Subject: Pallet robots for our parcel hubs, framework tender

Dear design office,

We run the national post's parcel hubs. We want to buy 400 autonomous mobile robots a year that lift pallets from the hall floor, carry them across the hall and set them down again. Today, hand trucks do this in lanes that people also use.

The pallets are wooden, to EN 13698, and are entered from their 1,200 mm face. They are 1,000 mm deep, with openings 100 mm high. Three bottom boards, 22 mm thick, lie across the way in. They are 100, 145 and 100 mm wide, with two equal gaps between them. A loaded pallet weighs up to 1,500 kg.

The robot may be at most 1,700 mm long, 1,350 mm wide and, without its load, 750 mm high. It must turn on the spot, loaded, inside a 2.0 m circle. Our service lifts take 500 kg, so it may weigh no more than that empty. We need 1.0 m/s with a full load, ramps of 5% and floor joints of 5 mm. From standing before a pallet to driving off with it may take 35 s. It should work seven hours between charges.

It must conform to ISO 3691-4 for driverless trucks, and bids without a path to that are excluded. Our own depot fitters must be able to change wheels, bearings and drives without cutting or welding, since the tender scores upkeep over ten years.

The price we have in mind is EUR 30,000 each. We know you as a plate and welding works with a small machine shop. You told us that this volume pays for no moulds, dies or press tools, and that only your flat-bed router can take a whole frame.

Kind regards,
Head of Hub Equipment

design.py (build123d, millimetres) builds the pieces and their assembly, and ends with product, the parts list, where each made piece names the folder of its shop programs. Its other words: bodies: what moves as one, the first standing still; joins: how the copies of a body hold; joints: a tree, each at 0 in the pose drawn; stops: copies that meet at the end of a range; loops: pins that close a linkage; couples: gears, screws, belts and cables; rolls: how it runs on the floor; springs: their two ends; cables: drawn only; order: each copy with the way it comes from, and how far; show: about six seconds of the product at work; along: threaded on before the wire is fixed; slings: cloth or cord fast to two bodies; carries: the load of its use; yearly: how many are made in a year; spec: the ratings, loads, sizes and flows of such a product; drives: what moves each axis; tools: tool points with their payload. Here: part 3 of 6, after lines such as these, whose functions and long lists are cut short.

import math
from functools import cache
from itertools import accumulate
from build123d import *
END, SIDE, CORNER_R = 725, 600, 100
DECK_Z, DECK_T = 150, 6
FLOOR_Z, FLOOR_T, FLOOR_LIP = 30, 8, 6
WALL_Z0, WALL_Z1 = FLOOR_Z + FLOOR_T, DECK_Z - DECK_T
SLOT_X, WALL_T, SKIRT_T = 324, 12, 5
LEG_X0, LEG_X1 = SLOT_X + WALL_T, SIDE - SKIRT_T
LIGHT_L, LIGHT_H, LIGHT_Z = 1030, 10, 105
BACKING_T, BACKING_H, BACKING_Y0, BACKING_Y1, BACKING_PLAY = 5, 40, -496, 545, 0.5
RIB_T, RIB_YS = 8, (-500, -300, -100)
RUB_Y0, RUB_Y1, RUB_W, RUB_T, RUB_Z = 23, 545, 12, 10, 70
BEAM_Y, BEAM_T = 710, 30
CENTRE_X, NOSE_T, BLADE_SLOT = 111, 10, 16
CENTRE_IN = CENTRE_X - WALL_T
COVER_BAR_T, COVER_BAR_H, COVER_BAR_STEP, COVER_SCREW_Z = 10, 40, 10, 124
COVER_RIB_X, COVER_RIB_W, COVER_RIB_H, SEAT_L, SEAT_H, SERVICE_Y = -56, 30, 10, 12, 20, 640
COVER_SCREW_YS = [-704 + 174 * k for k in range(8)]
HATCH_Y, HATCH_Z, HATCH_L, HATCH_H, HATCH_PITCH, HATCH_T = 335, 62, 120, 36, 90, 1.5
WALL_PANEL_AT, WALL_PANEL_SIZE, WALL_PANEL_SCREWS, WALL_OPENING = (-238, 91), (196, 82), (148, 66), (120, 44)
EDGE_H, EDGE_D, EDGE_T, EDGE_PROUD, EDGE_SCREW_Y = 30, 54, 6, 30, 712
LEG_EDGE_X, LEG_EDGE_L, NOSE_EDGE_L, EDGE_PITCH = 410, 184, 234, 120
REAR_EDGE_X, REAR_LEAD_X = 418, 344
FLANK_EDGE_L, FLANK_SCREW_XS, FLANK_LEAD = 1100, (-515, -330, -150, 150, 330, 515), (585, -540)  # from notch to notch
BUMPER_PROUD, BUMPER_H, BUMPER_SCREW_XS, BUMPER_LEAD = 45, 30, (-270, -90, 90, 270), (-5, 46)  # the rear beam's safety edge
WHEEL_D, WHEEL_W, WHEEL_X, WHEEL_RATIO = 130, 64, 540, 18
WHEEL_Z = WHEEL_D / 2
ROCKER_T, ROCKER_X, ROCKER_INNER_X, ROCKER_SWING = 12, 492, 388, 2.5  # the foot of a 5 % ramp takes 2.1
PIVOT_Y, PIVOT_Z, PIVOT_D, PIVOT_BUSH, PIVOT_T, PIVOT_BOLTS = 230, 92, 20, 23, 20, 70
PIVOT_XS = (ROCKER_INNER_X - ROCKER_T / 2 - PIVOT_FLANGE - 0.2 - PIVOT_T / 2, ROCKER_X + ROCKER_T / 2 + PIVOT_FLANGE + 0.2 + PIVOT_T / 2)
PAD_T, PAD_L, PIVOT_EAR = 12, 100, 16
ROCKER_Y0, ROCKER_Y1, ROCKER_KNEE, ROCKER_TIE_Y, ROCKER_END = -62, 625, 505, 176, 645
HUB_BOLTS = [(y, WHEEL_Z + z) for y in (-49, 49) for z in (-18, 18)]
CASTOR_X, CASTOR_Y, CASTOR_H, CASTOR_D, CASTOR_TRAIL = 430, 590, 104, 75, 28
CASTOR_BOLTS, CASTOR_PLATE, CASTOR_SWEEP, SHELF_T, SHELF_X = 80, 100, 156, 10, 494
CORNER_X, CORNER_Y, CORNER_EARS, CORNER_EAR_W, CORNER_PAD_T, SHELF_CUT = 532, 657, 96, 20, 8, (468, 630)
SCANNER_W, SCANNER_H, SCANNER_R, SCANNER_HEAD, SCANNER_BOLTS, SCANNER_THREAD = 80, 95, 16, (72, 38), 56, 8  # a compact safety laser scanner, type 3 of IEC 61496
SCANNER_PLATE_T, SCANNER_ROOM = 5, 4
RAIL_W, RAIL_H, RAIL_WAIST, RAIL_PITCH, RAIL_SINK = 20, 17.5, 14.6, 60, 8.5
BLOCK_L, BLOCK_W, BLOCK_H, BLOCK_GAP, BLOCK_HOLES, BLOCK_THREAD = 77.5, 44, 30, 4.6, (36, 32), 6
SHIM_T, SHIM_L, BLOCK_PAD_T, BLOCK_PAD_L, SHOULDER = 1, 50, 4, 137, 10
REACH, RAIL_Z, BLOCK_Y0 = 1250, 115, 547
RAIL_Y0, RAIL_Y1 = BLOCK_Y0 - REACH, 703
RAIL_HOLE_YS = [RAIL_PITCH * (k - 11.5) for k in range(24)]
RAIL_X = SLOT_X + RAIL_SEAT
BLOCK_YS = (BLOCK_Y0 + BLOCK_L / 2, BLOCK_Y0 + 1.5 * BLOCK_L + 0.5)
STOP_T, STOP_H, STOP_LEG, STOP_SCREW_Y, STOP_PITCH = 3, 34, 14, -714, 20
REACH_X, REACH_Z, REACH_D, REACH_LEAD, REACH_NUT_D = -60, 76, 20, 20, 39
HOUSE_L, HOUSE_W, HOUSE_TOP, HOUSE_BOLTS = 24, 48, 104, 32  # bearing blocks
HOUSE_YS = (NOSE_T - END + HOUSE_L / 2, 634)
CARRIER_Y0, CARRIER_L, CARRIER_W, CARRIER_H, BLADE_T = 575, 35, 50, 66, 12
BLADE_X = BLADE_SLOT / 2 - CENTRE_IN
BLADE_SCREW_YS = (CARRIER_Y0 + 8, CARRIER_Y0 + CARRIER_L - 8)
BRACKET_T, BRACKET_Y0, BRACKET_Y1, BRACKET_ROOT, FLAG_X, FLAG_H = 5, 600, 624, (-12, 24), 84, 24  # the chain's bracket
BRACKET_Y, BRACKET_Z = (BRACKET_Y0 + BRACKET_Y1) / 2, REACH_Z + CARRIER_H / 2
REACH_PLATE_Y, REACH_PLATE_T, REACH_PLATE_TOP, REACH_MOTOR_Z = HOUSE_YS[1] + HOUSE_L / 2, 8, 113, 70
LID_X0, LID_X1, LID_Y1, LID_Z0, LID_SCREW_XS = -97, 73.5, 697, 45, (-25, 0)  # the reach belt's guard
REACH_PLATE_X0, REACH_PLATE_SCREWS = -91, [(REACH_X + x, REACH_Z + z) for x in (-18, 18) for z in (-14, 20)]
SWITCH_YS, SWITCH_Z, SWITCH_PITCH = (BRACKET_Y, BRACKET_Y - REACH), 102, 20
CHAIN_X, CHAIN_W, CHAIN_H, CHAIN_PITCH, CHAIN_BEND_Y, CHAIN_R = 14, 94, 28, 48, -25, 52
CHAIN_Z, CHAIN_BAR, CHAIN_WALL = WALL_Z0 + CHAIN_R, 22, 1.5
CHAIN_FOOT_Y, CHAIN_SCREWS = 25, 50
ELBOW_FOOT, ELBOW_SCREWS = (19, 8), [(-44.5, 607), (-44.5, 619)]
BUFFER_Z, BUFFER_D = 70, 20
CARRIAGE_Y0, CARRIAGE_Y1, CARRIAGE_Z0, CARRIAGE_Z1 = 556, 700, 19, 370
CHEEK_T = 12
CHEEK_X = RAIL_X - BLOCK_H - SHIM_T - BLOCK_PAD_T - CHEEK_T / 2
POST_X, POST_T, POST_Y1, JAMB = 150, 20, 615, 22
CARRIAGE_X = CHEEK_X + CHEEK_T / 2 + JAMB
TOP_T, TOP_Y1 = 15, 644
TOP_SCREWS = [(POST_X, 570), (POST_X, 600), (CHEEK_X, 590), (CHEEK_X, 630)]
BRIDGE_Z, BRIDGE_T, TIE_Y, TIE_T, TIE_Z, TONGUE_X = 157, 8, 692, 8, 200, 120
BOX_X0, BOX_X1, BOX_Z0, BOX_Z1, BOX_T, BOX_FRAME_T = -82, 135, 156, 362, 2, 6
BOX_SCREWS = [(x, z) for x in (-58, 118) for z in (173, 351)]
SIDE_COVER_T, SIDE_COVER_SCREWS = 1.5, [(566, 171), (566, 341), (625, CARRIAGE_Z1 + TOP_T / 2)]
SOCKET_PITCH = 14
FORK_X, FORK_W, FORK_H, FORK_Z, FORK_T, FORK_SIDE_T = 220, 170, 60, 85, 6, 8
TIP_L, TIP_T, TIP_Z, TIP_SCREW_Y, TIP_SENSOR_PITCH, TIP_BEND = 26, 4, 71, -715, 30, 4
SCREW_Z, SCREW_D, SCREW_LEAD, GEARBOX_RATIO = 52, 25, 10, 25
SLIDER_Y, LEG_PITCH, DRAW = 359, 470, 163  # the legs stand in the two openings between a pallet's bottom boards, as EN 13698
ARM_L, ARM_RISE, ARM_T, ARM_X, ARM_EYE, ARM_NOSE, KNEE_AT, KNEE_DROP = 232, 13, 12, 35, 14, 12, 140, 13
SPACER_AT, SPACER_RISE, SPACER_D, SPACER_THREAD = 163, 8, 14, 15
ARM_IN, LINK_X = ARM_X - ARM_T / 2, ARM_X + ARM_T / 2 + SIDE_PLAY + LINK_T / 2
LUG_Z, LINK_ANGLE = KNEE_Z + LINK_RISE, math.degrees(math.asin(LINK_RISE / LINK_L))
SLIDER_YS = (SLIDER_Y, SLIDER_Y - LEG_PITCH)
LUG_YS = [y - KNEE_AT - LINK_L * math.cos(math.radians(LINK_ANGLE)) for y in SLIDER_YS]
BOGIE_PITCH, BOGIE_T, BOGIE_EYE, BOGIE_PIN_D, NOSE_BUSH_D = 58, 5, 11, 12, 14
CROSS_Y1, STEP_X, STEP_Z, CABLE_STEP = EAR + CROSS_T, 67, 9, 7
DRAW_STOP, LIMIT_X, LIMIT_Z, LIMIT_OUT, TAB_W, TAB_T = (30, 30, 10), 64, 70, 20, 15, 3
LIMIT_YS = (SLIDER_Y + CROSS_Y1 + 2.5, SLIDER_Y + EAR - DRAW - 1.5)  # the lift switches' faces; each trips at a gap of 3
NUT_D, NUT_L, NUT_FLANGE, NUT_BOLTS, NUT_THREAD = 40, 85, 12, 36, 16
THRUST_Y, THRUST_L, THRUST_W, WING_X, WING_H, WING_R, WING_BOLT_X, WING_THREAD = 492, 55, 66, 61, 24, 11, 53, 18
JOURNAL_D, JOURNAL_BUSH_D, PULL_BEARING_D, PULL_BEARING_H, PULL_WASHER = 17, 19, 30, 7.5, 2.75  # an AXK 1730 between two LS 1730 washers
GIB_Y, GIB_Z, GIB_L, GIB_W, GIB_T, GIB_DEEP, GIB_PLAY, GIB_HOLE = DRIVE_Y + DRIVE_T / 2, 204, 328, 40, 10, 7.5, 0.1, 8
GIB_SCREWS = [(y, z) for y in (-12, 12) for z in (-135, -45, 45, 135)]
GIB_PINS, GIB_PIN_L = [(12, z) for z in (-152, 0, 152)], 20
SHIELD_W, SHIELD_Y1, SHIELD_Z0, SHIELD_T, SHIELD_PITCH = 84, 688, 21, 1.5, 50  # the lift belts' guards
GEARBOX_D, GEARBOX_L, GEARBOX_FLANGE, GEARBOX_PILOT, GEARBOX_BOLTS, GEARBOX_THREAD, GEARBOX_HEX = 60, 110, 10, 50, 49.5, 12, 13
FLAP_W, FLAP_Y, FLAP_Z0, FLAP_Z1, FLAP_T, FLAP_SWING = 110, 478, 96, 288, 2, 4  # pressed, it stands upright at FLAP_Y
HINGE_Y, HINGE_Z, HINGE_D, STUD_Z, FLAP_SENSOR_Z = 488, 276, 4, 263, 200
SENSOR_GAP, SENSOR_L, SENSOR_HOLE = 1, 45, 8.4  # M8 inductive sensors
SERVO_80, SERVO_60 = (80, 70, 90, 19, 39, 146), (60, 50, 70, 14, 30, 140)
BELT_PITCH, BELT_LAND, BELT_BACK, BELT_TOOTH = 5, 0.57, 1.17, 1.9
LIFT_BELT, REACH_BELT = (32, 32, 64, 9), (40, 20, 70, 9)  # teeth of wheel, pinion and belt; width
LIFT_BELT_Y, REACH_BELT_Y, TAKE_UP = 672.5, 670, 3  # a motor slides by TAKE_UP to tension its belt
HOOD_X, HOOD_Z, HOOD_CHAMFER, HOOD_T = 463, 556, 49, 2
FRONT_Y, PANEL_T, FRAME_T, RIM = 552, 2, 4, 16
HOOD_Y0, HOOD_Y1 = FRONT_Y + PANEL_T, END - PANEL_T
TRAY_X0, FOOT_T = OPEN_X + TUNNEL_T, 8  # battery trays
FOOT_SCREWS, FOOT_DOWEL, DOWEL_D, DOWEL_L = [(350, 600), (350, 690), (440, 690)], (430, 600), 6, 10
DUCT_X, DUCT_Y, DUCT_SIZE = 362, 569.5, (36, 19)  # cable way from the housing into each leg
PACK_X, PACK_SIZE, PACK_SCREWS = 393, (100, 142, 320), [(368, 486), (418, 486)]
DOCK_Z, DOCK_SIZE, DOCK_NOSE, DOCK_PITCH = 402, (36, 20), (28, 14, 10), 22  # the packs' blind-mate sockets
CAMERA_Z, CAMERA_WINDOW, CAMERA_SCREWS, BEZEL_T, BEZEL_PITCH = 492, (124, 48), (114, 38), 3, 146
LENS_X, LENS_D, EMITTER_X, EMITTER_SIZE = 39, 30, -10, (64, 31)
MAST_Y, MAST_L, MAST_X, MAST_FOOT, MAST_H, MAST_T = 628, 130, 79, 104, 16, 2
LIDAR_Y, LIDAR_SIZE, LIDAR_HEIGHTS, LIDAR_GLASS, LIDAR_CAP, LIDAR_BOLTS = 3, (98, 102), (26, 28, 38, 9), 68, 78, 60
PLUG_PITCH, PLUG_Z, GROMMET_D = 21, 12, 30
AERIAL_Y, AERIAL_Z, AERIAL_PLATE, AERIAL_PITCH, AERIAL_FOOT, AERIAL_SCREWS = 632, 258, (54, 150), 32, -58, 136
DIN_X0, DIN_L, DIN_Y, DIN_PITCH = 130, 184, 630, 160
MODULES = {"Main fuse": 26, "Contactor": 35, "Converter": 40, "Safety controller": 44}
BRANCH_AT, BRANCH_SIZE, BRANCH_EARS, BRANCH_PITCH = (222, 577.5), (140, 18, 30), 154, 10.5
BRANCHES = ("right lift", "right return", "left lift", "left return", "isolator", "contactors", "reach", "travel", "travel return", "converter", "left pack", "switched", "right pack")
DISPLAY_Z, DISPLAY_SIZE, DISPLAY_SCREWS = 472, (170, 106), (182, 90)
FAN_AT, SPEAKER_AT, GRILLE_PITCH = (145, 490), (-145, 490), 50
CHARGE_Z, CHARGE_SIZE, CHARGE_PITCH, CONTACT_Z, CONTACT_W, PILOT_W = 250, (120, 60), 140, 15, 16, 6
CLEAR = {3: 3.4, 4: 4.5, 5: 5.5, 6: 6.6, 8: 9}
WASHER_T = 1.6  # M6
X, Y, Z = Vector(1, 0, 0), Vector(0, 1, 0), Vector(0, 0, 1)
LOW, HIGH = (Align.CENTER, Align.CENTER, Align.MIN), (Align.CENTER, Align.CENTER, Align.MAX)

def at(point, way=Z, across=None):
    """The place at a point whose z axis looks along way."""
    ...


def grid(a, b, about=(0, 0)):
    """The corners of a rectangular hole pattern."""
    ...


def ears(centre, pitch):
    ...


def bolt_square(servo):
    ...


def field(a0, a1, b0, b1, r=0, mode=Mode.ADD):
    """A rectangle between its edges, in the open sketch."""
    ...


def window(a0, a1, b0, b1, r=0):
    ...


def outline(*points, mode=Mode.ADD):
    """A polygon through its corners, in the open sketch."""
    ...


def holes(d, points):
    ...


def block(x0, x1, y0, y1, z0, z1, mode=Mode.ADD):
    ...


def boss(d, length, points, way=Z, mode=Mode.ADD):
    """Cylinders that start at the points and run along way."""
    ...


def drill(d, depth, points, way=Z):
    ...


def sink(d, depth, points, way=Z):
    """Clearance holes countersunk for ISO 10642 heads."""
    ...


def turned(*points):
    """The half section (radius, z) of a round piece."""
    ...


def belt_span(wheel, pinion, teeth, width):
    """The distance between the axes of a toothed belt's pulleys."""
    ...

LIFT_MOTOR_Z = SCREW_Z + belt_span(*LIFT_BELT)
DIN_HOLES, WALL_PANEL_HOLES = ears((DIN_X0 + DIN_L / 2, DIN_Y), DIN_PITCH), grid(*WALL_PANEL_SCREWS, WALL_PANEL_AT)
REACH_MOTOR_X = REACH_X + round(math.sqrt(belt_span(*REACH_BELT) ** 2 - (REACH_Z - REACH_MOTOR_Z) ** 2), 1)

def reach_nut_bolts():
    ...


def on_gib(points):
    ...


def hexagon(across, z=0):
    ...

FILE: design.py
def make_buffer():
    with BuildPart() as buffer:
        Cylinder(BUFFER_D / 2, BEAM_Y - CARRIAGE_Y1, align=LOW)
        Cylinder(3, 12, align=HIGH)
    return buffer.part


def make_grommet(hole, t):
    r, low = hole / 2 - 0.05, -t - 5
    with BuildPart() as grommet:
        revolve(turned((r - 1.5, low), (r - 0.4, low), (r + 0.5, -t - 0.1), (r, -t - 0.1), (r, 0), (r + 2, 0), (r + 2, 1.5), (r - 1.5, 1.5)), Axis.Z)
        block(0, hole, -2, 2, low, 1.5, Mode.SUBTRACT)
    return grommet.part


def make_duct_liner():
    """Edge strip round a cable way in the deck, whose top is z = 0."""
    a, b = DUCT_SIZE
    with BuildPart() as liner:
        rounded_box(a + 2, b + 2, 6, 0, 1.5)
        rounded_box(a + 2, b + 2, 6, -DECK_T - 1.5, -DECK_T)
        rounded_box(a, b, 5, -DECK_T, 0)
        rounded_box(a - 3, b - 3, 3.5, -DECK_T - 1.5, 1.5, Mode.SUBTRACT)
    return liner.part


# ======== Bought guides and drives
def rail_section(play):
    w, n, h = RAIL_W / 2 + play, RAIL_WAIST / 2 + play, RAIL_H
    half = [(w, -play), (w, 0.45 * h), (n, 0.58 * h), (n, 0.68 * h), (w, 0.8 * h), (w, 0.95 * h + play), (w - 0.05 * h, h + play)]
    with BuildSketch(Plane.YZ) as section:
        outline(*half, *[(-a, b) for a, b in half[::-1]])
    return section.sketch


def make_rail(start, end, stations):
    with BuildPart() as rail:
        extrude(rail_section(0), amount=end - start)
        drill(6, RAIL_H, [(x - start, 0, 0) for x in stations])
        drill(9.5, RAIL_SINK, [(x - start, 0, RAIL_H) for x in stations], -Z)
    return rail.part


@cache
def make_rail_block():
    with BuildPart() as runner:
        block(-25.25, 25.25, -BLOCK_W / 2, BLOCK_W / 2, BLOCK_GAP, BLOCK_H)
        block(-BLOCK_L / 2, BLOCK_L / 2, 0.7 - BLOCK_W / 2, BLOCK_W / 2 - 0.7, BLOCK_GAP, BLOCK_H - 1.3)
        extrude(rail_section(0.15), amount=BLOCK_L, both=True, mode=Mode.SUBTRACT)
        drill(5, BLOCK_THREAD, [(x, y, BLOCK_H) for x, y in grid(*BLOCK_HOLES)], -Z)
    return runner.part


KEYS = {19: (6, 2.5), 14: (5, 2), 12: (4, 1.1)}  # a parallel key's width and height over its shaft


def key(d, z0, z1, play=0, mode=Mode.ADD):
    wide, high = KEYS[d]
    block(0, d / 2 + high + 2 * play, -wide / 2 - play / 4, wide / 2 + play / 4, z0, z1, mode)


def servo_section(servo, z):
    """The housing, fluted at its corners for the flange screws."""
    with BuildSketch(Plane.XY.offset(z)) as section:
        Rectangle(servo[0], servo[0])
        with GridLocations(servo[0], servo[0], 2, 2):
            RectangleRounded(servo[0] - bolt_square(servo) + 13, servo[0] - bolt_square(servo) + 13, 6, mode=Mode.SUBTRACT)
    return section.sketch


SERVO_FLANGE, BRAKE_L, ENCODER_L = 9, 30, 28


@cache
def make_servo_case(servo):
    """Flange and stator. The flange's face is z = 0."""
    size, pilot, _, shaft, _, length = servo
    deep = length - BRAKE_L - ENCODER_L
    with BuildPart() as case:
        with BuildSketch():
            RectangleRounded(size, size, 4)
            holes(CLEAR[6 if size > 60 else 5], grid(bolt_square(servo), bolt_square(servo)))
        extrude(amount=-SERVO_FLANGE)
        extrude(servo_section(servo, -SERVO_FLANGE), amount=SERVO_FLANGE - deep)
        Cylinder(pilot / 2, 3, align=LOW)
        drill(shaft + 0.1, deep + 3, [(0, 0, 3)], -Z)
        drill(size / 2 + 1, deep - 28, [(0, 0, -18)], -Z)
    return case.part


@cache
def make_servo_brake(servo):
    with BuildPart() as brake:
        extrude(servo_section(servo, ENCODER_L - servo[5]), amount=BRAKE_L)
        drill(servo[3] + 0.1, servo[5], [(0, 0, 0)], -Z)
    return brake.part


@cache
def make_servo_encoder(servo):
    """The end cap, with the encoder and the socket for the motor's lead."""
    size, length = servo[0], servo[5]
    with BuildPart() as cap:
        extrude(servo_section(servo, -length), amount=ENCODER_L)
        block(size / 2, size / 2 + 16, -11, 11, 3 - length, ENCODER_L - 2 - length)
        drill(servo[3] + 0.1, length - 12, [(0, 0, 0)], -Z)
    return cap.part


@cache
def make_servo_rotor(servo):
    size, _, _, shaft, out, length = servo
    with BuildPart() as rotor:
        boss(shaft, length - 14 + out, [(0, 0, out)], -Z)
        boss(size / 2, length - BRAKE_L - ENCODER_L - 28.2, [(0, 0, -18.1)], -Z)
        key(shaft, out - 20, out - 1)
    return rotor.part


def belt_lines(belt):
    """Pitch radii of wheel and pinion, their distance, the slope of the straight runs and their length."""
    r1, r2 = (n * BELT_PITCH / math.tau for n in belt[:2])
    span = belt_span(*belt)
    slope = math.asin((r1 - r2) / span)
    return r1, r2, span, slope, span * math.cos(slope)


def on_belt(belt, s, h):
    """The point s along the loop, clockwise from the top of the wheel, and h outside the pitch line."""
    r1, r2, span, a, run = belt_lines(belt)
    wrap = r2 * (math.pi - 2 * a)
    if s < run:
        return (r1 + h) * math.sin(a) + s * math.cos(a), (r1 + h) * math.cos(a) - s * math.sin(a)
    if s < run + wrap:
        t = math.pi / 2 - a - (s - run) / r2
        return span + (r2 + h) * math.cos(t), (r2 + h) * math.sin(t)
    s -= run + wrap
    if s < run:
        return span + (r2 + h) * math.sin(a) - s * math.cos(a), -(r2 + h) * math.cos(a) - s * math.sin(a)
    t = a - math.pi / 2 - (s - run) / r1
    return (r1 + h) * math.cos(t), (r1 + h) * math.sin(t)


@cache
def make_belt(belt):
    r1, r2, span, a, run = belt_lines(belt)
    tooth = ((-1.3, 0), (-0.8, BELT_TOOTH), (0.8, BELT_TOOTH), (1.3, 0))
    top1, top2 = on_belt(belt, 0, BELT_BACK), on_belt(belt, run, BELT_BACK)
    with BuildPart() as loop:
        with BuildSketch():
            with BuildLine():
                Line(top1, top2)
                ThreePointArc(top2, (span + r2 + BELT_BACK, 0), (top2[0], -top2[1]))
                Line((top2[0], -top2[1]), (top1[0], -top1[1]))
                ThreePointArc((top1[0], -top1[1]), (-r1 - BELT_BACK, 0), top1)
            make_face()
            outline(*[on_belt(belt, (k + 0.5) * BELT_PITCH + u, 0.05 - BELT_LAND - h) for k in range(belt[2]) for u, h in tooth], mode=Mode.SUBTRACT)
        extrude(amount=belt[3] / 2, both=True)
    return loop.part


def set_screw_z(belt, hub):
    return -belt[3] / 2 - 6.5 if hub else 0


@cache
def make_pulley(belt, pinion, bore, hub):
    """The belt's middle is z = 0; the keyway looks along x, the set screw along y."""
    r1, r2, _, a, run = belt_lines(belt)
    r, face, teeth = (r2 if pinion else r1) - BELT_LAND, belt[3] / 2 + 1, belt[pinion]
    first = math.pi / 2 - a + ((run - BELT_PITCH / 2) / r2 if pinion else BELT_PITCH / 2 / r1)
    with BuildPart() as pulley:
        with BuildSketch():
            Circle(r)
            with PolarLocations(r, teeth, start_angle=math.degrees(first)):
                Rectangle(4.3, 3.05, mode=Mode.SUBTRACT)
        extrude(amount=face, both=True)
        boss(2 * r + 6.5, 1.5, [(0, 0, face), (0, 0, -face - 1.5)])
        if hub:
            boss(hub, 8, [(0, 0, -face - 1.5)], -Z)
        Hole(bore / 2)
        key(bore, -face - 10, face + 2, 0.1, Mode.SUBTRACT)
        drill(4, r + 1, [(0, 0, set_screw_z(belt, hub))], Y)
    return pulley.part


def make_gearbox_case():
    """Its flange bears on z = 0, with the pilot below; the input looks along z."""
    with BuildPart() as case:
        with BuildSketch():
            RectangleRounded(GEARBOX_D + 2, GEARBOX_D + 2, 5)
            holes(CLEAR[5], grid(GEARBOX_BOLTS, GEARBOX_BOLTS))
        extrude(amount=GEARBOX_FLANGE)
        Cylinder(GEARBOX_D / 2, GEARBOX_L, align=LOW)
        Cylinder(GEARBOX_PILOT / 2 - 0.01, 3, align=HIGH)
        drill(30.1, 23, [(0, 0, -3)])
        drill(50, 70, [(0, 0, 20)])
        drill(14.1, GEARBOX_L, [(0, 0, 0)])
    return case.part


def make_gearbox_input():
    with BuildPart() as sun:
        boss(24, 29.8, [(0, 0, 60.1)])
        boss(14, 49, [(0, 0, 89)])
        key(14, 116, 135)
    return sun.part


def make_gearbox_output():
    with BuildPart() as carrier:
        boss(30, 20, [(0, 0, 0.5)])
        boss(48, 39.8, [(0, 0, 20.1)])
        extrude(hexagon(GEARBOX_HEX + 0.1), amount=34, mode=Mode.SUBTRACT)
    return carrier.part


def make_hub_carrier():
    """The geared wheel's fixed part. It bears on the rocker at z = 0; x is fore and aft."""
    with BuildPart() as carrier:
        with BuildSketch():
            RectangleRounded(120, 90, 12)
            holes(8, [(y, z - WHEEL_Z) for y, z in HUB_BOLTS])
        extrude(amount=8)
        Cylinder(SERVO_80[1] / 2, 3, align=HIGH)
        boss(80, 52, [(0, 0, 8)])
        boss(92, 20, [(0, 0, 26)])
        Hole(15.05)
        drill(44, 16.2, [(0, 0, 37.9)])
    return carrier.part


def make_hub_sun():
    with BuildPart() as sun:
        boss(30, 63, [(0, 0, 2)])
        boss(42, 16, [(0, 0, 38)])
        drill(SERVO_80[3], 28, [(0, 0, 0)])
        key(SERVO_80[3], 0, 28, 0.1, Mode.SUBTRACT)
    return sun.part


def make_wheel_hub():
    z0 = WHEEL_X - WHEEL_W / 2 - ROCKER_X - ROCKER_T / 2
    with BuildPart() as hub:
        boss(WHEEL_D - 18, WHEEL_W, [(0, 0, z0)])
        drill(80.1, 66, [(0, 0, 0)])
        drill(92.4, 20.2, [(0, 0, 25.9)])
    return hub.part


def make_tyre():
    with BuildPart() as tyre:
        Cylinder(WHEEL_D / 2, WHEEL_W)
        fillet(tyre.edges().filter_by(GeomType.CIRCLE), 4)
        Hole(WHEEL_D / 2 - 9)
    return tyre.part


def make_castor_top():
    with BuildPart() as top:
        with BuildSketch():
            RectangleRounded(CASTOR_PLATE, CASTOR_PLATE, 8)
            holes(CLEAR[8], grid(CASTOR_BOLTS, CASTOR_BOLTS))
        extrude(amount=-7)
        boss(40, 8, [(0, 0, -7)], -Z)
        boss(56, 4, [(0, 0, -15)], -Z)
    return top.part


def make_castor_fork():
    axle = CASTOR_D / 2 - CASTOR_H
    with BuildPart() as fork:
        boss(84, 17, [(0, 0, -7.05)], -Z)
        with BuildSketch(Plane.YZ):
            outline((-36, -24), (40, -24), (CASTOR_TRAIL + 16, axle), (CASTOR_TRAIL - 12, axle - 10))
            with Locations((CASTOR_TRAIL, axle)):
                Circle(17)
            holes(17.1, [(CASTOR_TRAIL, axle)])
        extrude(amount=5.9, both=True)
        drill(40.1, 9, [(0, 0, -7)], -Z)
        drill(56.4, 4.2, [(0, 0, -14.9)], -Z)
    return fork.part


def make_castor_wheels():
    with BuildPart() as wheels:
        boss(CASTOR_D, 25, [(6, 0, 0), (-31, 0, 0)], X)
        fillet(wheels.edges().filter_by(GeomType.CIRCLE), 3)
        boss(17, 62, [(-31, 0, 0)], X)
    return wheels.part


LIFT_THREAD = THRUST_Y - SLIDER_Y - CROSS_Y1 + DRAW + 3
REACH_THREAD = HOUSE_YS[1] - HOUSE_YS[0] - HOUSE_L


def make_lift_screw():
    """Its shoulder is z = 0; beyond it the journal, the lock nut's thread and a hexagon for the gearbox."""
    with BuildPart() as screw:
        Cylinder(SCREW_D / 2, LIFT_THREAD, align=HIGH)
        Cylinder(JOURNAL_D / 2, THRUST_L, align=LOW)
        extrude(hexagon(GEARBOX_HEX, THRUST_L), amount=31)
    return screw.part


def make_reach_screw():
    with BuildPart() as screw:
        Cylinder(REACH_D / 2, REACH_THREAD - 2, align=HIGH)  # the front bearing stands 2 off its shoulder, which takes up the frame's length
        boss(15, REACH_THREAD + 45, [(0, 0, 33)], -Z)
        boss(12, 22, [(0, 0, 33)])
        key(12, 38, 54)
    return screw.part


def make_ball_nut(d, body, length, flange, flats, hole, bolts):
    """Its flange bears on z = 0, with its flats toward y."""
    with BuildPart() as nut:
        with BuildSketch():
            Circle(31)
            Rectangle(62, flats, mode=Mode.INTERSECT)
            holes(hole, bolts)
        extrude(amount=-flange)
        Cylinder(body / 2, length - flange, align=LOW)
        Hole(d / 2 + 0.2)
    return nut.part


def chain_side(y1, foot, inset):
    """A side band of the chain, from its foot round the bend to its head."""
    top, inner = CHAIN_R - inset, CHAIN_R - CHAIN_H + inset
    with BuildSketch(Plane.YZ) as band:
        Circle(top)
        holes(2 * inner, [(0, 0)])
        window(0, top, -top, top)
        field(0, y1 - inset, inner, top)
        field(0, foot + 14 - inset, -top, -inner)
    return band.sketch

def make_cable_chain():
    """Moulded side links and crossbars, as it lies with the carriage at home."""
    top, inner, y1, foot = CHAIN_R, CHAIN_R - CHAIN_H, BRACKET_Y1 - CHAIN_BEND_Y, CHAIN_FOOT_Y - CHAIN_BEND_Y
    bars, w, t = [CHAIN_PITCH * k for k in range(int((BRACKET_Y0 - CHAIN_BEND_Y) // CHAIN_PITCH))], CHAIN_W / 2, CHAIN_WALL
    with BuildPart() as chain:
        for s in (1, -1):
            extrude(Pos(s * (w - 7), 0, 0) * chain_side(y1, foot, 0), amount=7, dir=s * X)
            extrude(Pos(s * w, 0, 0) * chain_side(y1, foot, t), amount=7 - t, dir=-s * X, mode=Mode.SUBTRACT)
        with BuildSketch(Plane.YZ):
            with Locations(*[(y + CHAIN_PITCH / 2, top) for y in bars]):
                Rectangle(3, 12)
            with Locations(*[(y + CHAIN_PITCH / 2, top - CHAIN_H / 2) for y in bars]):
                Circle(4)
        extrude(amount=w, both=True, mode=Mode.SUBTRACT)
        with BuildSketch(Plane.XY.offset(top)):
            field(7 - w, w - 7, -CHAIN_BAR / 2, bars[-1] + CHAIN_BAR / 2)
            with Locations(*[(0, y + CHAIN_PITCH / 2) for y in bars[:-1]]):
                RectangleRounded(CHAIN_W - 14, CHAIN_PITCH - CHAIN_BAR, 9, mode=Mode.SUBTRACT)
        extrude(amount=-t)
        with BuildSketch(Plane.YZ):
            with Locations(*[(y + CHAIN_BAR / 2, inner + t / 2) for y in bars]):
                Rectangle(CHAIN_BAR, t)
            with PolarLocations(top - 1.5 * t, 2, start_angle=160, angular_range=140):
                Rectangle(t, CHAIN_BAR)
            field(BRACKET_Y0 - CHAIN_BEND_Y, y1, inner, inner + 3)
            field(foot - 14, foot + 14, -top, t - top)
        extrude(amount=w - 7, both=True)
        boss(11, 8, [(s * CHAIN_SCREWS / 2, foot, -top) for s in (1, -1)])
        drill(CLEAR[5], 3, [(s * CHAIN_SCREWS / 2, BRACKET_Y - CHAIN_BEND_Y, inner) for s in (1, -1)])
        drill(5, 8, [(s * CHAIN_SCREWS / 2, foot, -top) for s in (1, -1)])
    return chain.part


# ======== Bought sensors and electrics, modelled by their outsides
def rounded_box(a, b, r, z0, z1, mode=Mode.ADD):
    block(-a / 2, a / 2, r - b / 2, b / 2 - r, z0, z1, mode)
    block(r - a / 2, a / 2 - r, -b / 2, b / 2, z0, z1, mode)
    boss(2 * r, abs(z1 - z0), [(x, y, min(z0, z1)) for x, y in grid(a - 2 * r, b - 2 * r)], Z, mode)


def make_nav_foot():
    with BuildPart() as foot:
        rounded_box(*LIDAR_SIZE, 14, 0, LIDAR_HEIGHTS[0])
        drill(5, 10, [(x, y, 0) for x, y in grid(LIDAR_BOLTS, LIDAR_BOLTS)])
        drill(2.5, 0.5, [(x, -LIDAR_SIZE[1] / 2, z) for k in (-1, 0) for x, z in ears((k * PLUG_PITCH, LIDAR_HEIGHTS[0] - 3), 5)], Y)  # status lamps
    return foot.part


def make_nav_body():
    with BuildPart() as body:
        for z, less, r in ((0, 0, 14), (LIDAR_HEIGHTS[1] - 8, 7, 14)):
            with BuildSketch(Plane.XY.offset(z)):
                RectangleRounded(LIDAR_SIZE[0] - less, LIDAR_SIZE[1] - less, r)
        loft()
        rounded_box(LIDAR_CAP + 6, LIDAR_CAP + 10, 20, LIDAR_HEIGHTS[1] - 8, LIDAR_HEIGHTS[1])
        fillet(body.edges().group_by(Axis.Z)[-1], 4)
    return body.part


def make_nav_cap():
    with BuildPart() as cap:
        rounded_box(LIDAR_CAP, LIDAR_CAP, 26, 0, LIDAR_HEIGHTS[3])
        fillet(cap.edges().group_by(Axis.Z)[-1], 6)
    return cap.part


def make_m12_socket():
    with BuildPart() as socket:
        extrude(hexagon(15), amount=4)
        Cylinder(6, 14, align=LOW)
    return socket.part


def make_m12_plug(length, elbow=0):
    """A fluted coupling nut, and the moulded body behind it."""
    with BuildPart() as plug:
        with BuildSketch():
            Circle(7.5)
            with PolarLocations(7.5, 12):
                Circle(0.6, mode=Mode.SUBTRACT)
        extrude(amount=9)
        boss(13, length - 9, [(0, 0, 9)])
        fillet(plug.edges().group_by(Axis.Z)[-1], 2)
        if elbow:
            boss(12, elbow, [(0, 0, length - 9)], X)
        drill(12, 7, [(0, 0, 0)])
    return plug.part


@cache
def make_safety_scanner():
    """It hangs head down from z = 0, and scans 67 below it."""
    d, high = SCANNER_HEAD
    with BuildPart() as lidar:
        rounded_box(SCANNER_W, SCANNER_W, SCANNER_R, high - SCANNER_H, 0)
        boss(d, high, [(0, 0, -SCANNER_H)])
        fillet(lidar.edges().group_by(Axis.Z)[0], 4)
        drill(5, SCANNER_THREAD, [(x, y, 0) for x, y in grid(SCANNER_BOLTS, SCANNER_BOLTS)], -Z)
    return lidar.part


def make_camera():
    """Its face is z = 0, behind the bezel."""
    with BuildPart() as camera:
        rounded_box(CAMERA_WINDOW[0], CAMERA_WINDOW[1] + 2, 3, -34, 0)
        boss(LENS_D - 1, 1.5, [(LENS_X, 0, 0)])
        with Locations((LENS_X, 0, 1.5)):
            Cone(5, 11, 5, align=HIGH, mode=Mode.SUBTRACT)
        drill(3, 7, [(x, y, 0) for x, y in grid(*CAMERA_SCREWS)], -Z)
    return camera.part


def make_camera_glass():
    with BuildPart() as glass:
        with BuildSketch():
            SlotOverall(EMITTER_SIZE[0] - 1, EMITTER_SIZE[1] - 1)
        extrude(amount=1.5)
        block(3, 6, -20, 20, 0.5, 2, Mode.SUBTRACT)
    return glass.part


def make_tip_sensor():
    """It hangs under z = 0 and looks along -y."""
    with BuildPart() as sensor:
        block(-23, 23, -TIP_L / 2 - 1, TIP_L / 2, -12, 0)
        fillet(sensor.edges().filter_by(Axis.Y), 3)
        drill(CLEAR[3], 12, [(s * TIP_SENSOR_PITCH / 2, 0, 0) for s in (1, -1)], -Z)
    return sensor.part


def make_tip_lens():
    with BuildPart() as lens:
        with BuildSketch(Plane.XZ):
            SlotOverall(38, 7)
        extrude(amount=1)
    return lens.part


def make_reach_switch():
    with BuildPart() as switch:
        block(-12, 0, -16, 16, -7, 7)
        drill(3, 10, [(0, s * SWITCH_PITCH / 2, 0) for s in (1, -1)], -X)
    return switch.part


def make_light_strip():
    with BuildPart() as strip:
        with BuildSketch(Plane.YZ):
            SlotOverall(LIGHT_L - 0.2, LIGHT_H - 0.2)
        extrude(amount=SKIRT_T / 2, both=True)
    return strip.part


def make_safety_edge(length, screw_xs=(-EDGE_PITCH / 2, EDGE_PITCH / 2), proud=EDGE_PROUD, high=EDGE_H):
    """It hooks round a plate's lower front edge, which is the origin; its ends are rounded."""
    under = EDGE_D - EDGE_PROUD
    with BuildPart() as edge:
        with BuildSketch(Plane.XY.offset(-EDGE_T)) as plan:
            field(-length / 2, length / 2, -proud, under)
            fillet(plan.vertices().group_by(Axis.Y)[0], proud)
        extrude(amount=high)
        fillet(edge.edges().filter_by(Plane.XY).filter_by(lambda e: e.center().Y < under), high / 5)
        block(-length, length, 0, under, 0, high, Mode.SUBTRACT)
        sink(5, EDGE_T, [(x, END - EDGE_SCREW_Y, -EDGE_T) for x in screw_xs])
    return edge.part


@cache
def make_module(length, width, high, pitch, sides=(1,)):
    """A finned electronics case with an ear at each end of x, and a row of sockets along one side or both."""
    with BuildPart() as module:
        block(-length / 2, length / 2, -width / 2, width / 2, 0, high)
        block(-pitch / 2 - 5.5, pitch / 2 + 5.5, -8, 8, 0, 4)
        drill(CLEAR[4], 4, [(x, y, 0) for x, y in ears((0, 0), pitch)])
        with BuildSketch(Plane.XY.offset(high)):
            with GridLocations(0, 8, 1, int(width // 12)):
                Rectangle(length - 10, 4)
            with Locations(*[(0, s * (width / 2 - 7)) for s in sides]):
                with GridLocations(SOCKET_PITCH, 0, length // SOCKET_PITCH, 1):
                    Rectangle(12.4, 12.4)
        extrude(amount=-4, mode=Mode.SUBTRACT)
    return module.part


def make_fuse_block():
    """Four branch fuses under a lid, with the live and return bars' terminals in a row on top."""
    length, width, high = BRANCH_SIZE
    with BuildPart() as fuses:
        Box(length, width, high, align=LOW)
        block(-BRANCH_EARS / 2 - 5.5, BRANCH_EARS / 2 + 5.5, -8, 8, 0, 4)
        drill(CLEAR[4], 4, [(x, y, 0) for x, y in ears((0, 0), BRANCH_EARS)])
        with BuildSketch(Plane.XY.offset(high)):
            with GridLocations(BRANCH_PITCH, 0, len(BRANCHES), 1):
                Circle(4.2)
        extrude(amount=-6, mode=Mode.SUBTRACT)
    return fuses.part


def din_section(play):
    """EN 60715 top-hat rail, 35 x 7.5."""
    with BuildSketch(Plane.YZ) as section:
        field(-13.5 - play, 13.5 + play, 0, 7.5 + play)
        field(-17.5 - play, 17.5 + play, 6.5 - play, 7.5 + play)
    return section.sketch


def make_din_rail():
    with BuildPart() as rail:
        extrude(din_section(0), amount=DIN_L / 2, both=True)
        block(-DIN_L, DIN_L, -12.5, 12.5, 1, 8, Mode.SUBTRACT)
        drill(CLEAR[4], 4, [(x, y, 0) for x, y in ears((0, 0), DIN_PITCH)])
    return rail.part


@cache
def make_din_module(width):
    with BuildPart() as module:
        block(0.2, width - 0.2, -42, 42, 3, 50)
        block(0.2, width - 0.2, -23, 23, 50, 72)
        extrude(din_section(0.02), amount=width, mode=Mode.SUBTRACT)
        for s in (1, -1):
            block(2, width - 2, s * 25.5, s * 40.5, 44, 50, Mode.SUBTRACT)  # the rows of terminals
    return module.part


def make_battery():
    """Its face plate bears on y = 0; its front plugs onto the housing's socket."""
    w, deep, high = PACK_SIZE
    ear = PACK_SCREWS[0][1] - DECK_Z - FOOT_T
    with BuildPart() as pack:
        block(-w / 2, w / 2, -deep, 0, 0, high)
        fillet(pack.edges().filter_by(Axis.Y), 4)
        block(-56, 56, 0, PANEL_T, -5, ear + 8)
        block(-8, 8, 0, 16, 120, 240)
        block(-8, 8, PANEL_T, 11, 130, 230, Mode.SUBTRACT)
        z, (a, b, nose) = DOCK_Z - DECK_Z - FOOT_T, DOCK_NOSE
        block(-a / 2 - 0.5, a / 2 + 0.5, -deep, nose + 1 - deep, z - b / 2 - 0.5, z + b / 2 + 0.5, Mode.SUBTRACT)
        drill(CLEAR[4], PANEL_T, [(x - PACK_X, 0, ear) for x, _ in PACK_SCREWS], Y)
    return pack.part


def make_battery_socket():
    """Its back bears on the front frame at z = 0; its floating nose enters the pack."""
    deep = HOOD_Y1 - PACK_SIZE[1] - HOOD_Y0 - FRAME_T - 1
    with BuildPart() as socket:
        rounded_box(*DOCK_SIZE, 2, 0, deep)
        rounded_box(*DOCK_NOSE[:2], 3, deep, deep + DOCK_NOSE[2])
        drill(4, 10, [(x, y, 0) for x, y in ears((0, 0), DOCK_PITCH)])
    return socket.part


def make_button(head, rise, deep):
    """A 22 mm panel device; the panel's face is z = 0."""
    with BuildPart() as button:
        boss(head, rise / 2, [(0, 0, rise / 2)])
        fillet(button.edges().group_by(Axis.Z)[-1], rise / 4)
        boss(29.5, rise / 3, [(0, 0, 0)])
        boss(22, deep + rise / 2, [(0, 0, -deep)])
    return button.part


def make_isolator():
    with BuildPart() as contacts:
        boss(30, 12, [(0, 0, -PANEL_T)], -Z)
        rounded_box(44, 44, 3, -47, -PANEL_T - 12)
        drill(22, 14, [(0, 0, 0)], -Z)
    return contacts.part


def make_display():
    with BuildPart() as display:
        rounded_box(DISPLAY_SCREWS[0] + 12, DISPLAY_SIZE[1] + 12, 4, 0, 3)
        rounded_box(*DISPLAY_SIZE, 2, -22, 0)
        block(-77, 77, -43, 43, 2.5, 3, Mode.SUBTRACT)
        drill(CLEAR[4], 3, [(x, y, 0) for x, y in grid(*DISPLAY_SCREWS)])
    return display.part


def make_grille_unit(deep):
    """A fan or speaker, 60 square."""
    with BuildPart() as unit:
        rounded_box(60, 60, 4, 0, deep)
        drill(54, 6, [(0, 0, 0)])
        boss(24, 5, [(0, 0, 1)])
        drill(4, 10, [(x, y, 0) for x, y in grid(GRILLE_PITCH, GRILLE_PITCH)])
    return unit.part


def make_charge_plate():
    with BuildPart() as plate:
        rounded_box(*CHARGE_SIZE, 4, 0, 6)
        block(-CHARGE_PITCH / 2 - 7, CHARGE_PITCH / 2 + 7, -10, 10, 0, 3)
        rounded_box(CHARGE_SIZE[0] - 20, CHARGE_SIZE[1] - 20, 2, -10, 0)
        drill(CLEAR[4], 3, [(x, y, 0) for x, y in ears((0, 0), CHARGE_PITCH)])
        for y, w in ((-CONTACT_Z, CONTACT_W), (0, PILOT_W), (CONTACT_Z, CONTACT_W)):
            block(8 - CHARGE_SIZE[0] / 2, CHARGE_SIZE[0] / 2 - 8, y - w / 2, y + w / 2, 2, 6, Mode.SUBTRACT)
    return plate.part


def make_charge_contact(wide, high):
    with BuildPart() as contact:
        Box(CHARGE_SIZE[0] - 16, wide, high, align=LOW)
    return contact.part


def make_aerial():
    """Its stud passes through z = 0; the rod stands along x."""
    with BuildPart() as aerial:
        boss(9, 72, [(-6, 0, 6)], X)
        fillet(aerial.edges().filter_by(GeomType.CIRCLE), 2)
        boss(8, 6, [(0, 0, 0)])
        Cylinder(3, 7, align=HIGH)
    return aerial.part


# ======== Where the copies stand. Of a pair, the right-hand copies come first.
def flip(v):
    return None if v is None else Vector(-Vector(v).X, Vector(v).Y, Vector(v).Z)


def each(points, way=Z, across=None):
    return [at(p, way, across) for p in points]


def paired(points, way=Z, across=None):
    """Places on the right, then their mirror images."""
    return each(points, way, across) + each([flip(p) for p in points], flip(way), flip(across))


def sideways(*xs, y=0, z=0):
    return [Pos(s * x, y, z) for s in (1, -1) for x in xs]


def facing(x, y=0, z=0):
    """A piece on the right, and the same piece turned round on the left."""
    return [Pos(s * x, y, z) * Rot(0, 0, 90 - 90 * s) for s in (1, -1)]


def turned_over(z, y=0):
    return [Pos(0, y, z), Pos(0, y, z) * Rot(0, 180, 0)]


def turned_round(*ys):
    return [Pos(0, y, 0) * Rot(0, 0, turn) for turn in (0, 180) for y in ys]


def in_forks(*places):
    """The same places in both forks."""
    return [Pos(s * FORK_X, 0, 0) * p for s in (1, -1) for p in places]


def on_forks(points, way=Z, across=None):
    """Places on the right fork, and their mirror images on the left."""
    return paired([(FORK_X + x, y, z) for x, y, z in points], way, across)


def outward(x, points, across=None):
    """In both forks, at each point (y, z), a place on either side that looks away from the middle."""
    return in_forks(*[at((s * x, y, z), s * X, across) for y, z in points for s in (1, -1)])


def along_arms(distance, rise=0):
    """The point (y, z) so far from the crosshead's pin, on the heel leg's arms and on the tip leg's."""
    return [(y - distance, SCREW_Z + rise) for y in SLIDER_YS]


def servo_places(name, case, rotor):
    return {f"{name} motor": case, f"{name} brake": case, f"{name} encoder": case, f"{name} rotor": rotor}


SLIDERS, KNEES, NOSES, PIVOTS = along_arms(0), along_arms(KNEE_AT, -KNEE_DROP), along_arms(ARM_L, ARM_RISE), [(y, LUG_Z) for y in LUG_YS]
FEET, SPACERS = [p for y, _ in NOSES for p in ears((y, SCREW_Z), BOGIE_PITCH)], along_arms(SPACER_AT, SPACER_RISE)
LIMITS = [place for s in (1, -1) for place in (at((s * (FORK_X + LIMIT_X), y, LIMIT_Z), way, X) for y, way in zip(LIMIT_YS, (Y, -Y)))]
LEANING = Pos(0, HINGE_Y, HINGE_Z) * Rot(-FLAP_SWING, 0, 0) * Pos(0, -HINGE_Y, -HINGE_Z)
LINKS = in_forks(*[Pos(s * LINK_X, y, z) * Rot(-LINK_ANGLE, 0, 0) for y, z in PIVOTS for s in (1, -1)])
ROCKER_IN, ROCKER_OUT = ROCKER_X - ROCKER_T / 2, ROCKER_X + ROCKER_T / 2
CASTORS = [(CASTOR_X, -CASTOR_Y, CASTOR_H), (CASTOR_X, CASTOR_Y, CASTOR_H)]
CORNER_Z = WALL_Z1 - CORNER_PAD_T
CORNERS = [Pos(i * CORNER_X, j * CORNER_Y, CORNER_Z) * Rot(0, 0, -45 * i * j) for i, j in ((-1, -1), (1, 1), (1, -1), (-1, 1))]
REACH_AXIS, REACH_MOTOR = Vector(REACH_X, 0, REACH_Z), Vector(REACH_MOTOR_X, 0, REACH_MOTOR_Z)
REACH_MOTOR_BOLTS = grid(bolt_square(SERVO_60), bolt_square(SERVO_60), (REACH_MOTOR_X, REACH_MOTOR_Z))
LIFT_MOTOR_BOLTS = grid(bolt_square(SERVO_80), bolt_square(SERVO_80), (0, LIFT_MOTOR_Z))
TO_MOTOR = (REACH_MOTOR - REACH_AXIS).normalized()
REACH_RINGS = each([REACH_AXIS + Y * y for y in (HOUSE_YS[0] + 3, HOUSE_YS[1] - HOUSE_L / 2, HOUSE_YS[1] + 3)], Y)
REACH_PULLEYS = each([p + Y * REACH_BELT_Y for p in (REACH_AXIS, REACH_MOTOR)], Y, TO_MOTOR)
LIFT_PULLEYS = [in_forks(at((0, LIFT_BELT_Y, z), Y, Z)) for z in (SCREW_Z, LIFT_MOTOR_Z)]
GEARBOXES = in_forks(at((0, THRUST_Y + THRUST_L, SCREW_Z), Y, Z))
NUT_Y = SLIDER_Y + CROSS_Y1 + NUT_FLANGE
SENSOR_Y = FLAP_Y + FLAP_T + SENSOR_GAP
MAST_Z = HOOD_Z + MAST_H
NAV = [Pos(0, MAST_Y + LIDAR_Y, MAST_Z + sum(LIDAR_HEIGHTS[:k])) for k in range(4)]
NAV_FACE, SOCKET_Z = MAST_Y + LIDAR_Y - LIDAR_SIZE[1] / 2, MAST_Z + PLUG_Z
BEZEL_Y = HOOD_Y0 + FRAME_T
DIN_NAMES = {"fuse": "Main fuse", "first": "Contactor", "second": "Contactor", "converter": "Converter", "safety": "Safety controller"}
DIN_STATIONS = dict(zip(DIN_NAMES, accumulate((MODULES[name] for name in DIN_NAMES.values()), initial=DIN_X0 + 2)))
AERIALS = [(HOOD_X + PANEL_T, AERIAL_Y + s * AERIAL_PITCH / 2, AERIAL_Z + AERIAL_FOOT) for s in (1, -1)]
EDGES = [Pos(s * x, j * END, FLOOR_Z) * Rot(0, 0, 90 + 90 * j) for x, j in ((LEG_EDGE_X, -1), (REAR_EDGE_X, 1)) for s in (1, -1)] + [Pos(0, -END, FLOOR_Z)]
BUMPER = Pos(0, BEAM_Y + BEAM_T, FLOOR_Z) * Rot(0, 0, 180)
FLANKS = [Pos(s * SIDE, 0, FLOOR_Z) * Rot(0, 0, 90 * s) for s in (1, -1)]

PLACES = {
    "Leg floor": turned_over(FLOOR_Z + FLOOR_T / 2),
    "Deck": turned_over(DECK_Z - DECK_T / 2),
    "Rail wall": facing(SLOT_X + WALL_T / 2),
    **dict.fromkeys(("Skirt", "Left skirt"), [Pos()]),
    "Light backing": sideways(LEG_X1 - BACKING_T / 2, y=(BACKING_Y0 + BACKING_Y1) / 2, z=LIGHT_Z),
    "Leg rib": turned_round(*RIB_YS),
    "Rub strip": sideways(SLOT_X - RUB_W / 2, y=(RUB_Y0 + RUB_Y1) / 2, z=RUB_Z - RUB_T / 2),
    "Castor shelf": turned_over(CASTOR_H + SHELF_T / 2),
    "Pivot pad": turned_over(WALL_Z1 - PAD_T / 2, PIVOT_Y),
    "Lidar pad": [p * Pos(0, 0, CORNER_PAD_T / 2) for p in CORNERS],
    "Rear beam": [Pos(0, BEAM_Y + BEAM_T / 2, 0)],
    "Centre floor": [Pos(0, 0, FLOOR_Z + FLOOR_T / 2)],
    "Slot wall": [Pos(WALL_T / 2 - CENTRE_X, 0, 0)],
    "Cover wall": [Pos(CENTRE_X - WALL_T / 2, 0, 0)],
    "Nose plate": [Pos(0, NOSE_T / 2 - END, 0)],
    **dict.fromkeys(("Centre cover", "Cover strip"), [Pos(0, 0, DECK_Z - DECK_T / 2)]),
    "Cover bar": [Pos(CENTRE_IN - COVER_BAR_T / 2, 0, 0)],
    "Cover rib": [Pos(COVER_RIB_X, 0, WALL_Z1 - COVER_RIB_H / 2)],
    "Cover seat": [Pos(COVER_RIB_X, BEAM_Y - SEAT_L / 2, WALL_Z1 - COVER_RIB_H - SEAT_H / 2)],
    "Duct liner": sideways(DUCT_X, y=DUCT_Y, z=DECK_Z),
    "Housing dowel": paired([(*FOOT_DOWEL, WALL_Z1)]),
    "Cover screw": each([(CENTRE_X, y, COVER_SCREW_Z) for y in COVER_SCREW_YS], X),
    "Hatch": [Pos(CENTRE_X, HATCH_Y, HATCH_Z)],
    "Hatch screw": each([(CENTRE_X + HATCH_T, HATCH_Y + s * HATCH_PITCH / 2, HATCH_Z) for s in (1, -1)], X),
    "Wall panel": [Pos(CENTRE_X, *WALL_PANEL_AT)],
    "Wall panel screw": each([(CENTRE_X + HATCH_T, y, z) for y, z in WALL_PANEL_HOLES], X),
    "Light strip": sideways(SIDE - SKIRT_T / 2, z=LIGHT_Z),
    "Leg safety edge": EDGES[:4],
    "Nose safety edge": EDGES[4:],
    "Rear safety edge": [BUMPER],
    "Flank safety edge": FLANKS,
    "Edge screw": [p * at((x, END - EDGE_SCREW_Y, -EDGE_T), -Z) for p in [*EDGES, BUMPER] for x in (BUMPER_SCREW_XS if p is BUMPER else (EDGE_PITCH / 2, -EDGE_PITCH / 2))]
                  + [p * at((x, END - EDGE_SCREW_Y, -EDGE_T), -Z) for p in FLANKS for x in FLANK_SCREW_XS],
    "Scanner plate": CORNERS,
    "Safety scanner": [p * Pos(0, 0, -SCANNER_PLATE_T) for p in CORNERS],
    "Scanner plate screw": [p * Pos(x, y, 0) for p in CORNERS for x, y in grid(SCANNER_BOLTS, SCANNER_BOLTS)],
    "Scanner screw": [p * at((s * CORNER_EARS / 2, 0, -SCANNER_PLATE_T), -Z) for p in CORNERS for s in (1, -1)],
    # running gear
    "Rocker arm": sideways(ROCKER_X),
    "Rocker stay": sideways(ROCKER_INNER_X),
    "Rocker tie": sideways((ROCKER_X + ROCKER_INNER_X) / 2, y=ROCKER_TIE_Y, z=86),
    "Castor plate": turned_over(CASTOR_H + SHELF_T / 2),
    "Rocker shaft": paired([(sum(PIVOT_XS) / 2, PIVOT_Y, PIVOT_Z)], X),
    "Pivot block": sideways(*PIVOT_XS, y=PIVOT_Y, z=PIVOT_Z),
    "Pivot bush": [at((s * (x + j * PIVOT_T / 2), PIVOT_Y, PIVOT_Z), s * j * X) for s in (1, -1) for x, j in zip(PIVOT_XS, (1, -1))],
    "Pivot screw": paired([(x, PIVOT_Y + s * PIVOT_BOLTS / 2, WALL_Z1 - PAD_T - PIVOT_EAR) for x in PIVOT_XS for s in (1, -1)], -Z),
    **servo_places("Travel", paired([(ROCKER_IN, 0, WHEEL_Z)], X, Y), paired([(ROCKER_IN, 0, WHEEL_Z)], X, Y)),
    "Travel motor screw": paired([(ROCKER_IN - SERVO_FLANGE, y, z) for y, z in grid(bolt_square(SERVO_80), bolt_square(SERVO_80), (0, WHEEL_Z))], -X),
    **dict.fromkeys(("Hub carrier", "Hub sun", "Wheel hub"), paired([(ROCKER_OUT, 0, WHEEL_Z)], X, Y)),
    "Tyre": paired([(WHEEL_X, 0, WHEEL_Z)], X),
    "Hub screw": paired([(ROCKER_IN, y, z) for y, z in HUB_BOLTS], -X),
    **dict.fromkeys(("Castor top", "Castor fork"), [Pos(s * x, y, z) for s in (1, -1) for x, y, z in CASTORS]),
    "Castor wheels": [Pos(s * x, y + CASTOR_TRAIL, CASTOR_D / 2) for s in (1, -1) for x, y, _ in CASTORS],
    "Castor screw": paired([(a, b, z - 7) for x, y, z in CASTORS for a, b in grid(CASTOR_BOLTS, CASTOR_BOLTS, (x, y))], -Z),
    # reach
    "Reach rail": paired([(RAIL_X, RAIL_Y0, RAIL_Z)], -X, Y),
    "Rail screw": paired([(RAIL_X - RAIL_H + RAIL_SINK, y, RAIL_Z) for y in RAIL_HOLE_YS], -X),
    "Rail stop": [Pos(SLOT_X, RAIL_Y0, RAIL_Z), Pos(-SLOT_X, RAIL_Y0, RAIL_Z) * Rot(0, 180, 0)],
    "Stop screw": paired([(SLOT_X - STOP_T, STOP_SCREW_Y, RAIL_Z + s * STOP_PITCH / 2) for s in (1, -1)], -X),
    "Buffer": paired([(CHEEK_X, BEAM_Y, BUFFER_Z)], -Y),
    "Bearing block": [Pos(REACH_X, y, REACH_Z) for y in HOUSE_YS],
    "Bearing block screw": each([(REACH_X + s * HOUSE_BOLTS / 2, y, FLOOR_Z) for y in HOUSE_YS for s in (1, -1)], -Z),
    **dict.fromkeys(("Reach bearing outer", "Reach bearing inner"), REACH_RINGS),
    "Reach screw": [at(REACH_AXIS + Y * (HOUSE_YS[1] - HOUSE_L / 2), Y, TO_MOTOR)],
    "Reach lock nut": [at(REACH_AXIS + Y * REACH_PLATE_Y, Y)],
    "Reach nut": [at(REACH_AXIS + Y * CARRIER_Y0, Y, Z)],
    "Reach nut screw": each([(REACH_X + x, CARRIER_Y0 - 10, REACH_Z + z) for x, z in reach_nut_bolts()], -Y),
    "Nut carrier": [Pos(REACH_X, CARRIER_Y0, REACH_Z)],
    "Nut sleeve": each([(REACH_X + x, CARRIER_Y0, REACH_Z + z) for x, z in reach_nut_bolts()], Y),
    "Nut keeper": [Pos(REACH_X, CARRIER_Y0 + CARRIER_L, REACH_Z)],
    "Blade shim": [Pos(BLADE_X, 0, BRIDGE_Z - SHIM_T)],
    "Blade washer": each([(BLADE_X, y, BRIDGE_Z + BRIDGE_T) for y in BLADE_SCREW_YS]),
    "Blade screw": each([(BLADE_X, y, BRIDGE_Z + BRIDGE_T + WASHER_T) for y in BLADE_SCREW_YS]),
    "Chain bracket": [Pos(0, 0, BRACKET_Z)],
    "Bracket screw": each([(REACH_X, y, BRACKET_Z + BRACKET_T) for y in BLADE_SCREW_YS]),
    "Cable elbow": [Pos()],
    "Elbow screw": each([(x, y, BRACKET_Z + BRACKET_T + ELBOW_FOOT[1]) for x, y in ELBOW_SCREWS]),
    "Reach guard": [Pos()],
    "Reach guard screw": each([(x, REACH_PLATE_Y + REACH_PLATE_T / 2, REACH_PLATE_TOP + SHIELD_T) for x in LID_SCREW_XS]),
    "Reach plate": [Pos(0, REACH_PLATE_Y + REACH_PLATE_T / 2, 0)],
    "Reach plate screw": each([(x, REACH_PLATE_Y + REACH_PLATE_T, z) for x, z in REACH_PLATE_SCREWS], Y),
    **servo_places("Reach", [at(REACH_MOTOR + Y * REACH_PLATE_Y, Y, X)], [at(REACH_MOTOR + Y * REACH_PLATE_Y, Y, TO_MOTOR)]),
    "Reach motor screw": each([(x, REACH_PLATE_Y - SERVO_FLANGE, z) for x, z in REACH_MOTOR_BOLTS], -Y),
    "Reach motor nut": each([(x, REACH_PLATE_Y + REACH_PLATE_T, z) for x, z in REACH_MOTOR_BOLTS], Y),
    **dict.fromkeys(("Reach pulley", "Reach belt"), REACH_PULLEYS[:1]),
    "Reach pinion": REACH_PULLEYS[1:],
    "Reach set screw": [p * at((0, bore / 2 + 6, set_screw_z(REACH_BELT, True)), Y) for p, bore in zip(REACH_PULLEYS, (12, 14))],
    "Reach switch": [Pos(CENTRE_IN, y, SWITCH_Z) for y in SWITCH_YS],
    "Switch screw": each([(CENTRE_X, y + s * SWITCH_PITCH / 2, SWITCH_Z) for y in SWITCH_YS for s in (1, -1)], X),
    "Cable chain": [Pos(CHAIN_X, CHAIN_BEND_Y, CHAIN_Z)],
    "Chain foot screw": each([(CHAIN_X + s * CHAIN_SCREWS / 2, CHAIN_FOOT_Y, FLOOR_Z) for s in (1, -1)], -Z),
    "Chain head screw": each([(x, y, BRACKET_Z + BRACKET_T + 3) for x, y in ears((CHAIN_X, BRACKET_Y), CHAIN_SCREWS)]),
    # carriage
    "Carriage cheek": sideways(CHEEK_X),
    "Carriage post": sideways(POST_X),
    "Carriage jamb": sideways(CARRIAGE_X - JAMB / 2),
    "Bridge": [Pos(0, 0, BRIDGE_Z + BRIDGE_T / 2)],
    "Rear tie": [Pos(0, TIE_Y + TIE_T / 2, 0)],
    "Box frame": [Pos(0, CARRIAGE_Y0 + BOX_T + BOX_FRAME_T / 2, 0)],
    "Box wall": [Pos(BOX_X0 + BOX_FRAME_T / 2, 0, 0)],
    "Top beam": [Pos(0, 0, CARRIAGE_Z1 + TOP_T)],
    "Top beam screw": paired([(x, y, CARRIAGE_Z1 + TOP_T) for x, y in TOP_SCREWS]),
    **dict.fromkeys(("Box cover", "Box boss"), [Pos(0, CARRIAGE_Y0, 0)]),
    "Box screw": each([(x, CARRIAGE_Y0, z) for x, z in BOX_SCREWS], -Y),
    "Side cover": sideways(CARRIAGE_X + SIDE_COVER_T / 2),
    "Side cover screw": paired([(CARRIAGE_X + SIDE_COVER_T, y, z) for y, z in SIDE_COVER_SCREWS], X),
    "Block pad": facing(CHEEK_X + CHEEK_T / 2, sum(BLOCK_YS) / 2, RAIL_Z),

    "Reach shim": paired([(RAIL_X - BLOCK_H, y, RAIL_Z) for y in BLOCK_YS], -X, Y),
    "Reach block": paired([(RAIL_X, y, RAIL_Z) for y in BLOCK_YS], -X, Y),
    "Reach block screw": paired([(CHEEK_X + CHEEK_T / 2, a, b) for y in BLOCK_YS for a, b in grid(*BLOCK_HOLES, (y, RAIL_Z))], -X),
    "Fork gib": [Pos(s * (CHEEK_X - CHEEK_T / 2), GIB_Y, GIB_Z) * Rot(0, 90 - 90 * s, 0) for s in (1, -1)],
    "Gib washer": paired([(CHEEK_X + CHEEK_T / 2, y, z) for y, z in on_gib(GIB_SCREWS)], X),
    "Gib screw": paired([(CHEEK_X + CHEEK_T / 2 + WASHER_T, y, z) for y, z in on_gib(GIB_SCREWS)], X),
    "Gib pin": paired([(CHEEK_X + CHEEK_T / 2 - GIB_PIN_L, y, z) for y, z in on_gib(GIB_PINS)], X),
    "Lift rail": paired([(POST_X, POST_Y1, CARRIAGE_Z0)], Y, Z),
